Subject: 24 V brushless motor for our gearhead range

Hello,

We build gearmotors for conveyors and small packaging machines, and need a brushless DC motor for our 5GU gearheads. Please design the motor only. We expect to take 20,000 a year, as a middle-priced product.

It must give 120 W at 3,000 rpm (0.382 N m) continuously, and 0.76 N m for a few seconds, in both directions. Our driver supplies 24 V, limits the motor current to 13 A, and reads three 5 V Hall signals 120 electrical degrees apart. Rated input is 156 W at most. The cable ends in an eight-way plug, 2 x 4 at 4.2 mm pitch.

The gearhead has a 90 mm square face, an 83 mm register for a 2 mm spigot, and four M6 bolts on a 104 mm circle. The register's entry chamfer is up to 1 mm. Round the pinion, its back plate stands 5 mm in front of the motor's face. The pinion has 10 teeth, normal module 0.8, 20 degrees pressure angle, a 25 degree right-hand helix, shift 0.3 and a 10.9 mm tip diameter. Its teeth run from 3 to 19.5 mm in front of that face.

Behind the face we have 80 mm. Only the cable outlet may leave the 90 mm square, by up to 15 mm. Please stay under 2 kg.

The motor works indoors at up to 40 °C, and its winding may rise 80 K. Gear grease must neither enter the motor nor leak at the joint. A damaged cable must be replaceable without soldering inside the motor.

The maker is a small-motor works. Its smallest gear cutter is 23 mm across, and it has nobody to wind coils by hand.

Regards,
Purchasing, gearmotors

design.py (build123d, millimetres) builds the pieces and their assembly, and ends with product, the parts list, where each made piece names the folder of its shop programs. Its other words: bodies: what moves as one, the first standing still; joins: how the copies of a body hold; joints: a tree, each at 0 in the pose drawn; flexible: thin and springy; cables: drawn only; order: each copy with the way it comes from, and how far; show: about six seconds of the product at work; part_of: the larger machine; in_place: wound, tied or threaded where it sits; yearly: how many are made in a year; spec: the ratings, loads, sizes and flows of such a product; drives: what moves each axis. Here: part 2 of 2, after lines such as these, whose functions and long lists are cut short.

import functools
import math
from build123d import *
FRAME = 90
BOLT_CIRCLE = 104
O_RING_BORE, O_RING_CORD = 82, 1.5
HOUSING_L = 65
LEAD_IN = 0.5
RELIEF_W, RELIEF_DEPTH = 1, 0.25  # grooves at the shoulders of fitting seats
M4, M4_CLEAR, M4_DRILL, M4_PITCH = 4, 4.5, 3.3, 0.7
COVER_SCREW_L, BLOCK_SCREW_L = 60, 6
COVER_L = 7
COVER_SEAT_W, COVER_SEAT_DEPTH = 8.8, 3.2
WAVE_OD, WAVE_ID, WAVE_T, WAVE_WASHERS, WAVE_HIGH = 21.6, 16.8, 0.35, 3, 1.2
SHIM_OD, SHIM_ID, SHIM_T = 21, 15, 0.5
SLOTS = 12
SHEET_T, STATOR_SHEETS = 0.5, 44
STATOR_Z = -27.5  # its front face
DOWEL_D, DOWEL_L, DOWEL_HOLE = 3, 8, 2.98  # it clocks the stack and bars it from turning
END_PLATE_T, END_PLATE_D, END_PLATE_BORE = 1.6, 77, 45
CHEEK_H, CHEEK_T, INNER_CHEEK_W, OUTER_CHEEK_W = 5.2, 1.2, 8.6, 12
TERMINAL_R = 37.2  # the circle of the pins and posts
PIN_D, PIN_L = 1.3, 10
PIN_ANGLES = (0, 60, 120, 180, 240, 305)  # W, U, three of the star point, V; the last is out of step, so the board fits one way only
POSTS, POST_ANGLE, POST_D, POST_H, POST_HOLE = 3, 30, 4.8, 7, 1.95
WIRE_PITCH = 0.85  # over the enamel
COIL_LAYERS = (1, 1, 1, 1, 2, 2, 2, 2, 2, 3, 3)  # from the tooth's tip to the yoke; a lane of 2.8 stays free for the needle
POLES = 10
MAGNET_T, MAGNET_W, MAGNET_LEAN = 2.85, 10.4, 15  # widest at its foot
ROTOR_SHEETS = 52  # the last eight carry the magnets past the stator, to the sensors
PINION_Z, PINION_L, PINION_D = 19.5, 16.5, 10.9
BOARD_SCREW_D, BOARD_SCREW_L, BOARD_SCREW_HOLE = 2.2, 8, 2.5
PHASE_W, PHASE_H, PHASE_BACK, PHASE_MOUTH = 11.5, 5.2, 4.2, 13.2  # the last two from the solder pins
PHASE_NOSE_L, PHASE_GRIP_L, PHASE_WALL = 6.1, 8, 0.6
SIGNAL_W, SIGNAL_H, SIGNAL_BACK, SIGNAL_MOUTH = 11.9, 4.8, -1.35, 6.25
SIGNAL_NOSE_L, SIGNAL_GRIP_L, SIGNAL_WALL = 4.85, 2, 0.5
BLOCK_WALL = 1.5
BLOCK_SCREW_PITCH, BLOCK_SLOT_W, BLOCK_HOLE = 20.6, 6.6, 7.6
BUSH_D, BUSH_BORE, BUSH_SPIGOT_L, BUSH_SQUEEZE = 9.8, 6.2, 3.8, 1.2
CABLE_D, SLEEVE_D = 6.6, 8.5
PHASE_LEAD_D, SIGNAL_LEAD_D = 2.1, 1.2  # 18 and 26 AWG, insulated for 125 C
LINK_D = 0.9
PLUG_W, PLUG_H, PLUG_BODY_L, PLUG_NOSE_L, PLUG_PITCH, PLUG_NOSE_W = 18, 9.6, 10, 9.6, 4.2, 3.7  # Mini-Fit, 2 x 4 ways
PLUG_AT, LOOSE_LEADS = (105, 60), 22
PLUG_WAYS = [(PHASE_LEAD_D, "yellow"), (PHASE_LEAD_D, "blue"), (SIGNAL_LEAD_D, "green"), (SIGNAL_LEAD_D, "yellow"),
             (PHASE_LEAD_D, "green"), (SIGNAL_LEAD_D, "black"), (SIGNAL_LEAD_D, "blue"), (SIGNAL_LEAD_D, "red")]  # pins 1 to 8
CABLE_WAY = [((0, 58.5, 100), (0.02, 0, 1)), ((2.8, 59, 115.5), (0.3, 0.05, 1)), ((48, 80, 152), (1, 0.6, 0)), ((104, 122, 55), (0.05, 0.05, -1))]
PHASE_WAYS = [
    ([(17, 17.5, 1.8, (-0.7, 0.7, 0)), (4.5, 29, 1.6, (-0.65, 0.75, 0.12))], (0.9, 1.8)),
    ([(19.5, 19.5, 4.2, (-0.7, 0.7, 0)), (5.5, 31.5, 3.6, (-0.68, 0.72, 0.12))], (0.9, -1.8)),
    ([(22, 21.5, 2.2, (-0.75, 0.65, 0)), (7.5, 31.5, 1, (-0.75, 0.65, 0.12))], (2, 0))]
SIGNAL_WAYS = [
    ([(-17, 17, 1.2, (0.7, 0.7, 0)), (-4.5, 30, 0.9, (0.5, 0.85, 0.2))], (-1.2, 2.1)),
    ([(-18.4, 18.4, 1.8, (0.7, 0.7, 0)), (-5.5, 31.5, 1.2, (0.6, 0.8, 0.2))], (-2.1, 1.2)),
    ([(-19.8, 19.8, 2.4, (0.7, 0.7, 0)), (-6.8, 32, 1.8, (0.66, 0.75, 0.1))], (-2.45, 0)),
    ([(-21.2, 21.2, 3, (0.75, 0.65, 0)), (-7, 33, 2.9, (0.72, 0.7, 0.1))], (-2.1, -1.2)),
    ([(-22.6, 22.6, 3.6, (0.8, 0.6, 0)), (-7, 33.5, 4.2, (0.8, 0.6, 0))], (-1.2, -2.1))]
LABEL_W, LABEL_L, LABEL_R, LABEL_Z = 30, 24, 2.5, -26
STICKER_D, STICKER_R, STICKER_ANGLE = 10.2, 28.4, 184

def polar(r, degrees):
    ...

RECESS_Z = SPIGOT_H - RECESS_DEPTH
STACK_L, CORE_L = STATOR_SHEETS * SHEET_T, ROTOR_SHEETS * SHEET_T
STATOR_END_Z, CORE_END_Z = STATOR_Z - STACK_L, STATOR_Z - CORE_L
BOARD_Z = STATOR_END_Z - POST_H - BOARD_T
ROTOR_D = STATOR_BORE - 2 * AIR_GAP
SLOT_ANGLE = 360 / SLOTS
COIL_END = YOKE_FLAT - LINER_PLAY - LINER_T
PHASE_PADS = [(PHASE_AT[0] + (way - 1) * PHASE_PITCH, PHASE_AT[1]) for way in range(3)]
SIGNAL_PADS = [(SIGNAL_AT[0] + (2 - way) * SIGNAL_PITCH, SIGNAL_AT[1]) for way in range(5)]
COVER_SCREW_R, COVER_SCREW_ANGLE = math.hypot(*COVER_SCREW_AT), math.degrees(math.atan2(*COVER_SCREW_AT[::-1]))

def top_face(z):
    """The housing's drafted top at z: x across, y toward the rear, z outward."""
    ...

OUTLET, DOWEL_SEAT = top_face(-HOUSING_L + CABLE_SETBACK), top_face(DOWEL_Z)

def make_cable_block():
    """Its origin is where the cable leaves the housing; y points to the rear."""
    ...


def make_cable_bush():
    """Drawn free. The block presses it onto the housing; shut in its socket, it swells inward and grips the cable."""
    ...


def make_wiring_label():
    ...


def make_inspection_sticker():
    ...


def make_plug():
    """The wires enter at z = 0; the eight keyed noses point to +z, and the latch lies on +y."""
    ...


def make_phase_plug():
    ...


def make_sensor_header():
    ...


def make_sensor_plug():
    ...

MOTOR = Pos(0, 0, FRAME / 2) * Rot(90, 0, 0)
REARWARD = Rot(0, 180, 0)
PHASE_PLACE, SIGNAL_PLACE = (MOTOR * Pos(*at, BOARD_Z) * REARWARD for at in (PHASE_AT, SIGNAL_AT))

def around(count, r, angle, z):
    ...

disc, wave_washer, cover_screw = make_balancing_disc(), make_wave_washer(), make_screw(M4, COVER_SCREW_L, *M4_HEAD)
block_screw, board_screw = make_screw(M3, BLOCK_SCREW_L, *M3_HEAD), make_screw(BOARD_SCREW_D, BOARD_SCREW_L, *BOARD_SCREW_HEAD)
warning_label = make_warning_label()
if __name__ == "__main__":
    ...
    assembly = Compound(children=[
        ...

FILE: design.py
        PHASE_PLACE * Pos(0, PHASE_MOUTH, 0) * make_phase_plug(),  # Phase plug-1
        SIGNAL_PLACE * make_sensor_header(),  # Sensor header-1
        SIGNAL_PLACE * Pos(0, SIGNAL_MOUTH, 0) * make_sensor_plug(),  # Sensor plug-1
        *[place * REARWARD * cover_screw for place in around(4, COVER_SCREW_R, COVER_SCREW_ANGLE, COVER_SEAT_DEPTH - COVER_L - HOUSING_L)],  # Cover screw
        MOTOR * OUTLET.location * make_cable_bush(),  # Cable bush-1
        MOTOR * OUTLET.location * make_cable_block(),  # Cable block-1
        *[MOTOR * OUTLET.location * Pos(side * BLOCK_SCREW_PITCH / 2, 0, BLOCK_WALL) * block_screw for side in (-1, 1)],  # Block screw
        MOTOR * top_face(LABEL_Z).location * make_wiring_label(),  # Wiring label-1
        *[MOTOR * Rot(0, 0, -90 * side) * top_face(LABEL_Z).location * Rot(0, 0, 90 * side) * warning_label for side in (-1, 1)],  # Warning label
        MOTOR * Rot(0, 0, STICKER_ANGLE) * Pos(STICKER_R, 0, RECESS_Z) * make_inspection_sticker(),  # Inspection sticker-1
        Pos(*PLUG_AT, PLUG_H / 2) * Rot(90, 0, 0) * make_plug(),  # Plug-1
    ])


def on_motor(point, way):
    """A point of a cable and its direction there, from the motor's own frame."""
    (x, y, z), (u, v, w) = point, way
    return ["frame", [x, -z, FRAME / 2 + y], [u, -w, v]]


def on_ring(r, angle, z, outward=0, onward=0, forward=0):
    """The same by radius and angle; onward is the way of rising angles."""
    (ru, rv), (tu, tv) = polar(outward, angle), polar(onward, angle + 90)
    return on_motor((*polar(r, angle), z), (ru + tu, rv + tv, forward))


def copies(name, count):
    return [f"{name}-{k + 1}" for k in range(count)]


def one_by_one(names, way, travel):
    return [{"put": [name], "from": way, "travel": travel} for name in names]


FRONT, REAR, ABOVE = [0, -1, 0], [0, 1, 0], [0, 0, 1]
STATOR_STACK, ROTOR_STACK = copies("Stator lamination", STATOR_SHEETS), copies("Rotor lamination", ROTOR_SHEETS)
MAGNETS, COILS, TERMINALS = copies("Magnet", POLES), copies("Coil", SLOTS), copies("Terminal pin", len(PIN_ANGLES))
DISCS = copies("Balancing disc", 2)
PHASE_COLOURS, SIGNAL_COLOURS = ("green", "yellow", "blue"), ("black", "red", "green", "blue", "yellow")


def lead(d, colour, *through):
    return {"d": d, "finish": colour, "through": list(through)}


def in_bush(x, forward):
    """A lead's last two points: side by side with the others into the bush, and up to the sleeve."""
    return [on_motor((x, y, OUTLET.origin.Z + forward), (0, 1, 0)) for y in (OUTLET.origin.Y - BUSH_SPIGOT_L, OUTLET.origin.Y)]


def winding():
    """Each phase runs from a pin through two neighbouring coils, half round the front insulator, and through the two opposite coils to its other pin."""
    wires, last_turn, ring = [], COIL_END - 2 * WIRE_PITCH, COIL_END + CHEEK_T + 1.5 * LINK_D
    crown, aside = END_PLATE_T + max(COIL_LAYERS) * WIRE_PITCH, 0.42 * SLOT_ANGLE
    for pair, pin_angle in enumerate(PIN_ANGLES):
        angle = 2 * pair * SLOT_ANGLE
        wires.append(lead(LINK_D, "copper", on_ring(last_turn - LINK_D, angle, STATOR_END_Z - crown - LINK_D / 2, outward=1, forward=-0.3), on_ring(TERMINAL_R - PIN_D / 2, pin_angle, STATOR_END_Z - CHEEK_H - 1.2 * LINK_D, outward=1)))
        wires.append(lead(LINK_D, "copper", *(on_ring(last_turn, angle + share * SLOT_ANGLE, STATOR_Z + crown + LINK_D / 4, onward=1) for share in (0.25, 0.75))))
    for phase in range(3):
        start, z = (2 * phase + 1) * SLOT_ANGLE, STATOR_Z + END_PLATE_T + (0.6 + 1.1 * phase) * LINK_D
        half_round = [on_ring(ring, start + angle, z, onward=1) for angle in range(20, 161, 28)]
        at_coil = z - phase * LINK_D / 2
        wires.append(lead(LINK_D, "copper", on_ring(last_turn, start + aside, at_coil, outward=1), *half_round, on_ring(last_turn, start + 180 - aside, at_coil, outward=-1)))
    return wires


def board_leads():
    """The eight leads, from the backs of their two plugs to the sleeve."""
    leads = []
    for d, pads, colours, ways, back, height in ((PHASE_LEAD_D, PHASE_PADS, PHASE_COLOURS, PHASE_WAYS, PHASE_MOUTH + PHASE_GRIP_L, PHASE_H),
                                                 (SIGNAL_LEAD_D, SIGNAL_PADS, SIGNAL_COLOURS, SIGNAL_WAYS, SIGNAL_MOUTH + SIGNAL_GRIP_L, SIGNAL_H)):
        for pad, colour, (way, place) in zip(pads, colours, ways):
            points = [on_motor((x, y, BOARD_Z - behind), heading) for x, y, behind, heading in way]
            leads.append(lead(d, f"{colour} plastic", on_motor((pad[0], pad[1] + back, BOARD_Z - height / 2), (0, 1, 0)), *points, *in_bush(*place)))
    return leads


def outer_cable():
    """The sleeved cable from the bush, its heat-shrink jacket, and the loose ends in the plug."""
    (x, y), z = PLUG_AT, PLUG_H / 2
    start = on_motor((0, OUTLET.origin.Y, OUTLET.origin.Z), (0, 1, 0))
    way = [["frame", list(point), list(heading)] for point, heading in CABLE_WAY]
    cables = [lead(CABLE_D, "black rubber", start, *way[:2]), lead(SLEEVE_D, "black rubber", *way[1:], ["frame", [x, y + LOOSE_LEADS, z], FRONT])]
    for way_number, (d, colour) in enumerate(PLUG_WAYS):
        across, up = (way_number % 4 - 1.5) * PLUG_PITCH, (way_number // 4 - 0.5) * PLUG_PITCH
        cables.append(lead(d, f"{colour} plastic", ["frame", [x + across / 3, y + LOOSE_LEADS, z + up / 2], FRONT], ["frame", [x + across, y, z + up], FRONT]))
    return cables


product = {
    "name": "Brushless DC motor with pinion shaft, 90 mm frame, 24 V, 120 W",
    "yearly": 20000,
    "part_of": "gearmotor with a 10:1 gearhead of the 5GU family",
    "pieces": {
        "Housing": {"folder": "housing", "material": "aluminium A380", "finish": "#b2bad0 paint"},  # flange face, spigot and centre boss are turned bright
        "Rear cover": {"folder": "rear_cover", "material": "aluminium A380", "finish": "#b2bad0 paint"},
        "Grease collar": {"folder": "grease_collar", "material": "rubber NBR", "finish": "black rubber"},
        "Pinion shaft": {"folder": "pinion_shaft", "material": "alloy steel 42CrMo4", "finish": "#8c8c92 steel"},
        "Rotor lamination": {"folder": "rotor_lamination", "material": "electrical steel M400-50A", "finish": "steel"},
        "Balancing disc": {"folder": "balancing_disc", "material": "brass C260", "finish": "brass"},
        "Stator lamination": {"folder": "stator_lamination", "material": "electrical steel M400-50A", "finish": "steel"},
        "Stop ring": {"folder": "stop_ring", "material": "spring steel", "finish": "spring steel", "flexible": True},
        "Front insulator": {"folder": "front_insulator", "material": "PA6-GF30", "finish": "black plastic"},
        "Rear insulator": {"folder": "rear_insulator", "material": "PA6-GF30", "finish": "black plastic"},
        "Hall board": {"folder": "hall_board", "material": "FR4", "finish": "green"},
        "Cable block": {"folder": "cable_block", "material": "PA6-GF30", "finish": "black plastic"},
        "Cable bush": {"folder": "cable_bush", "material": "rubber NBR", "finish": "black rubber"},
        "Wiring label": {"folder": "wiring_label", "material": "PET", "finish": "white plastic"},
        "Warning label": {"folder": "warning_label", "material": "PET", "finish": "yellow plastic"},
        "Inspection sticker": {"folder": "inspection_sticker", "material": "PET", "finish": "#12a850 plastic"},
        # Only the wire is bought: the maker winds and varnishes the coils on the stator
        "Coil": {"bought": "enamelled copper wire 0.8 mm, class F: two strands of 10 turns, wound in place", "material": "copper", "finish": "copper", "grams": 7},
        "Magnet": {"bought": f"neodymium arc magnet N38SH, R{ROTOR_D / 2} x {MAGNET_W} x {MAGNET_T} x {CORE_L:g}, sides at {MAGNET_LEAN} degrees, epoxy-coated", "material": "steel", "finish": "#30303a paint", "grams": 5.3},
        "Terminal pin": {"bought": "solder pin 1.3 x 10 with a waist, tinned brass", "material": "brass", "finish": "tin", "grams": 0.11},
        "Front bearing outer ring": {"bought": "BEARING 6201"},
        "Front bearing inner ring": {"bought": "BEARING 6201"},
        "Rear bearing outer ring": {"bought": "BEARING 608"},
        "Rear bearing inner ring": {"bought": "BEARING 608"},
        "Shaft seal": {"bought": "rotary shaft seal 12 x 28 x 7, type A, fkm", "material": "rubber", "finish": "black rubber", "grams": 7},
        "Wave washer": {"bought": f"wave spring washer for bearing 608, {WAVE_OD} x {WAVE_ID} x {WAVE_T}, 45 N at 0.5 high, 0.95 free", "material": "spring steel", "finish": "bright steel", "grams": 0.4, "flexible": True},
        "Shim ring": {"bought": f"shim ring {SHIM_ID} x {SHIM_OD} x {SHIM_T}, steel, DIN 988", "material": "steel", "finish": "steel", "grams": 0.67},
        "O-ring": {"bought": f"ORING {O_RING_BORE}x{O_RING_CORD}"},  # the gearhead's face squeezes it
        "Stator dowel": {"bought": f"ISO2338 {DOWEL_D}x{DOWEL_L}"},
        "Cover screw": {"bought": f"pan head screw DIN 7985 M4 x {COVER_SCREW_L}, 4.8, cross recess", "material": "steel", "finish": "zinc steel", "grams": 5.7,
                        "threads": [{"male": True, "d": M4, "pitch": M4_PITCH, "from": [0, 0, 0], "to": [0, 0, -COVER_SCREW_L]}]},
        "Block screw": {"bought": f"ISO7045 M3x{BLOCK_SCREW_L}", "finish": "blackened steel"},
        "Board screw": {"bought": f"TAPPING {BOARD_SCREW_D}x{BOARD_SCREW_L}"},
        "Phase header": {"bought": "keyed board header MR30PW-M, 3 ways at 3.5 mm, 15 A", "material": "PA6", "finish": "#e0b020 plastic", "grams": 1.6},
        "Phase plug": {"bought": "keyed cable plug MR30-FB, 3 ways at 3.5 mm, 15 A", "material": "PA6", "finish": "#e0b020 plastic", "grams": 1.5},
        "Sensor header": {"bought": "keyed board header S5B-PH-K, 5 ways at 2 mm, 2 A", "material": "PA6", "finish": "white plastic", "grams": 0.35},
        "Sensor plug": {"bought": "keyed crimp plug PHR-5, 5 ways at 2 mm, 2 A", "material": "PA6", "finish": "white plastic", "grams": 0.3},
        "Plug": {"bought": "keyed crimp plug, Mini-Fit Plus 2 x 4 ways at 4.2 mm, 13 A", "material": "PA6", "finish": "white plastic", "grams": 4},
    },
    "bodies": {"frame": ["Housing-1"], "rotor": ["Pinion shaft-1", *DISCS, *ROTOR_STACK, *MAGNETS, "Front bearing inner ring-1", "Rear bearing inner ring-1"]},
    "joins": [
        ["Grease collar-1", "Housing-1", "glue"],
        ["Shaft seal-1", "Housing-1", "press"],
        ["O-ring-1", "Housing-1", "press"],  # stretched round the spigot, which it grips until the gearhead is on
        ["Stator dowel-1", "Housing-1", "press"],
        ["Stop ring-1", "Housing-1", "snap"],
        ["Front bearing inner ring-1", "Pinion shaft-1", "press"],
        ["Rear bearing inner ring-1", "Pinion shaft-1", "press"],
        *[[sheet, "Pinion shaft-1", "press"] for sheet in ROTOR_STACK],  # on the knurl
        # A magnet is bedded in epoxy along its whole dovetail, across all the laminations; the same epoxy takes in the discs
        *[[piece, disc, "glue"] for disc, sheet in zip(DISCS, (ROTOR_STACK[0], ROTOR_STACK[-1])) for piece in [sheet, *MAGNETS]],
        *[[sheet, following, "weld"] for sheet, following in zip(STATOR_STACK, STATOR_STACK[1:])],  # six seams run along the whole stack, in its notches
        *[[sheet, "Housing-1", "press"] for sheet in STATOR_STACK[round(RELIEF_W / SHEET_T):]],  # shrunk in, with a retaining compound for 180 C too
        *[[coil, insulator, "tie"] for coil in COILS for insulator in ("Front insulator-1", "Rear insulator-1")],
        *[[pin, "Rear insulator-1", "overmould"] for pin in TERMINALS],
        *[[pin, "Hall board-1", "solder"] for pin in TERMINALS],
        *[[f"{kind} header-1", "Hall board-1", "solder"] for kind in ("Phase", "Sensor")],
        *[[f"{kind} plug-1", f"{kind} header-1", "press"] for kind in ("Phase", "Sensor")],  # by their sprung contacts
        ["Wiring label-1", "Housing-1", "glue"],
        *[[label, "Housing-1", "glue"] for label in copies("Warning label", 2)],
        ["Inspection sticker-1", "Housing-1", "glue"],
    ],
    "joints": [{"name": "rotor", "type": "hinge", "on": "frame", "moves": "rotor", "at": [0, 0, FRAME / 2], "axis": FRONT}],
    "drives": [{"joint": "rotor", "by": ["Stator lamination-22", "Magnet-1"], "rated": 0.382, "peak": 0.76, "speed": 18000, "brake": False}],
    #   Plug 1 (U, yellow), 5 (V, green) and 2 (W, blue), 18 AWG, to the phase plug and its header (15 A); on by terminal pins to the coils, and back to the star point on the board.
    # Sensors: 5 V, 20 mA, from the driver. Plug 8 (red) and 6 (ground, black), 26 AWG, by the sensor plug and its header to the board's three Hall latches.
    #   Their outputs go to the driver's inputs by plug 4 (A, yellow), 3 (B, green) and 7 (C, blue).
    # The motor has no brake, encoder or fan.
    "cables": [*winding(), *board_leads(), *outer_cable()],
    # Every machine screw goes in with thread locker, which the joins leave out
    "order": [
        {"group": "stator", "steps": [
            {"put": STATOR_STACK[:1]},
            *one_by_one(STATOR_STACK[1:], REAR, 10),
            {"put": ["Front insulator-1"], "from": FRONT, "travel": 20},
            # The insulator is moulded over its pins, and comes with them
            {"group": "terminal ring", "steps": [{"put": TERMINALS}, {"put": ["Rear insulator-1"], "from": FRONT, "travel": 15}]},
            {"put": ["@terminal ring"], "from": REAR, "travel": 20},
            {"put": COILS, "in_place": "wound"}]},
        {"group": "rotor", "steps": [
            {"put": ["Pinion shaft-1"]},
            # The laminations go on as one stack; a ring under the bare shaft's collar takes the press, and the pinion stays free
            *one_by_one([DISCS[0], *ROTOR_STACK], REAR, 50),
            {"put": MAGNETS, "from": REAR, "travel": 30},
            {"put": DISCS[1:], "from": REAR, "travel": 20},
            # The epoxy is cured, and the rotor is balanced on its journals; each bearing is then pressed on by its inner ring
            {"put": ["Front bearing outer ring-1", "Front bearing inner ring-1"], "from": FRONT, "travel": 45},
            {"put": ["Rear bearing outer ring-1", "Rear bearing inner ring-1"], "from": REAR, "travel": 15}]},
        {"group": "board", "steps": [{"put": ["Hall board-1"]}, {"put": ["Phase header-1", "Sensor header-1"], "from": REAR, "travel": 10}]},  # soldered on the bench
        {"put": ["Housing-1"]},
        {"put": ["Stator dowel-1"], "from": ABOVE, "travel": 15},
        {"put": ["@stator"], "from": REAR, "travel": 55},  # into the bare housing, warmed to 160 C, where it has 0.15 of play
        {"put": ["Stop ring-1"], "from": REAR, "travel": 25},  # squeezed 0.6 a side, it slides down the bore and springs open in its groove
        {"put": ["Shaft seal-1"], "from": REAR, "travel": 65},  # once the housing is cold
        {"put": ["@board"], "from": REAR, "travel": 25},
        {"put": copies("Board screw", POSTS), "from": REAR, "travel": 25},  # the six terminal pins are then soldered from the open rear
        {"put": ["@rotor"], "from": REAR, "travel": 90},  # between centres, against the magnets' pull; with the cover off it comes out the same way
        # Bush, block and plugs come on the cable, whose leads slip into the outlet from the rear
        {"put": ["Cable bush-1"], "from": ABOVE, "travel": 15},
        {"put": ["Cable block-1"], "from": ABOVE, "travel": 20},
        {"put": copies("Block screw", 2), "from": ABOVE, "travel": 25},
        {"put": ["Phase plug-1"], "path": [[0, 0, PHASE_NOSE_L + LEAD_IN], [0, 15, 0]]},
        {"put": ["Sensor plug-1"], "path": [[0, 0, SIGNAL_NOSE_L + LEAD_IN], [0, 15, 0]]},
        # A gauge pushes the rear bearing's outer ring forward with the washers' force; its reading and the pocket's depth give the shim
        {"group": "cover", "steps": [{"put": ["Rear cover-1"]}, *one_by_one(["Shim ring-1", *copies("Wave washer", WAVE_WASHERS)], FRONT, 15)]},
        {"put": ["@cover"], "from": REAR, "travel": 20},
        {"put": copies("Cover screw", 4), "from": REAR, "travel": 70},
        {"put": ["Grease collar-1"], "from": FRONT, "travel": 25},
        {"put": ["O-ring-1"], "from": FRONT, "travel": 25},
        {"put": ["Wiring label-1"], "from": ABOVE, "travel": 15},
        {"put": ["Warning label-1"], "from": [-1, 0, 0], "travel": 15},
        {"put": ["Warning label-2"], "from": [1, 0, 0], "travel": 15},
        {"put": ["Inspection sticker-1"], "from": FRONT, "travel": 10},
        {"put": ["Plug-1"], "from": ABOVE, "travel": 15},  # it comes crimped on the cable
    ],
    "show": [{"move": {"rotor": 90}, "seconds": 1}, {"move": {"rotor": 1080}, "seconds": 2.5, "steady": True}, {"move": {"rotor": 0}, "seconds": 2.5}],
    "spec": {"grams": 1650, "volts": 24, "watts": 156, "mates": [["Housing-1", f"PCD {BOLT_CIRCLE}"]],
             "loads": [{"joint": "rotor", "newton_metres": 0.76},  # at peak torque the mesh pushes 190 N across the pinion and 80 N along it
                       {"on": "Pinion shaft-1", "newtons": 190, "way": [1, 0, 0], "at": [0, PINION_L / 2 - PINION_Z, FRAME / 2]},
                       {"on": "Pinion shaft-1", "newtons": 80, "way": REAR, "at": [0, -PINION_Z, FRAME / 2]}]},
}
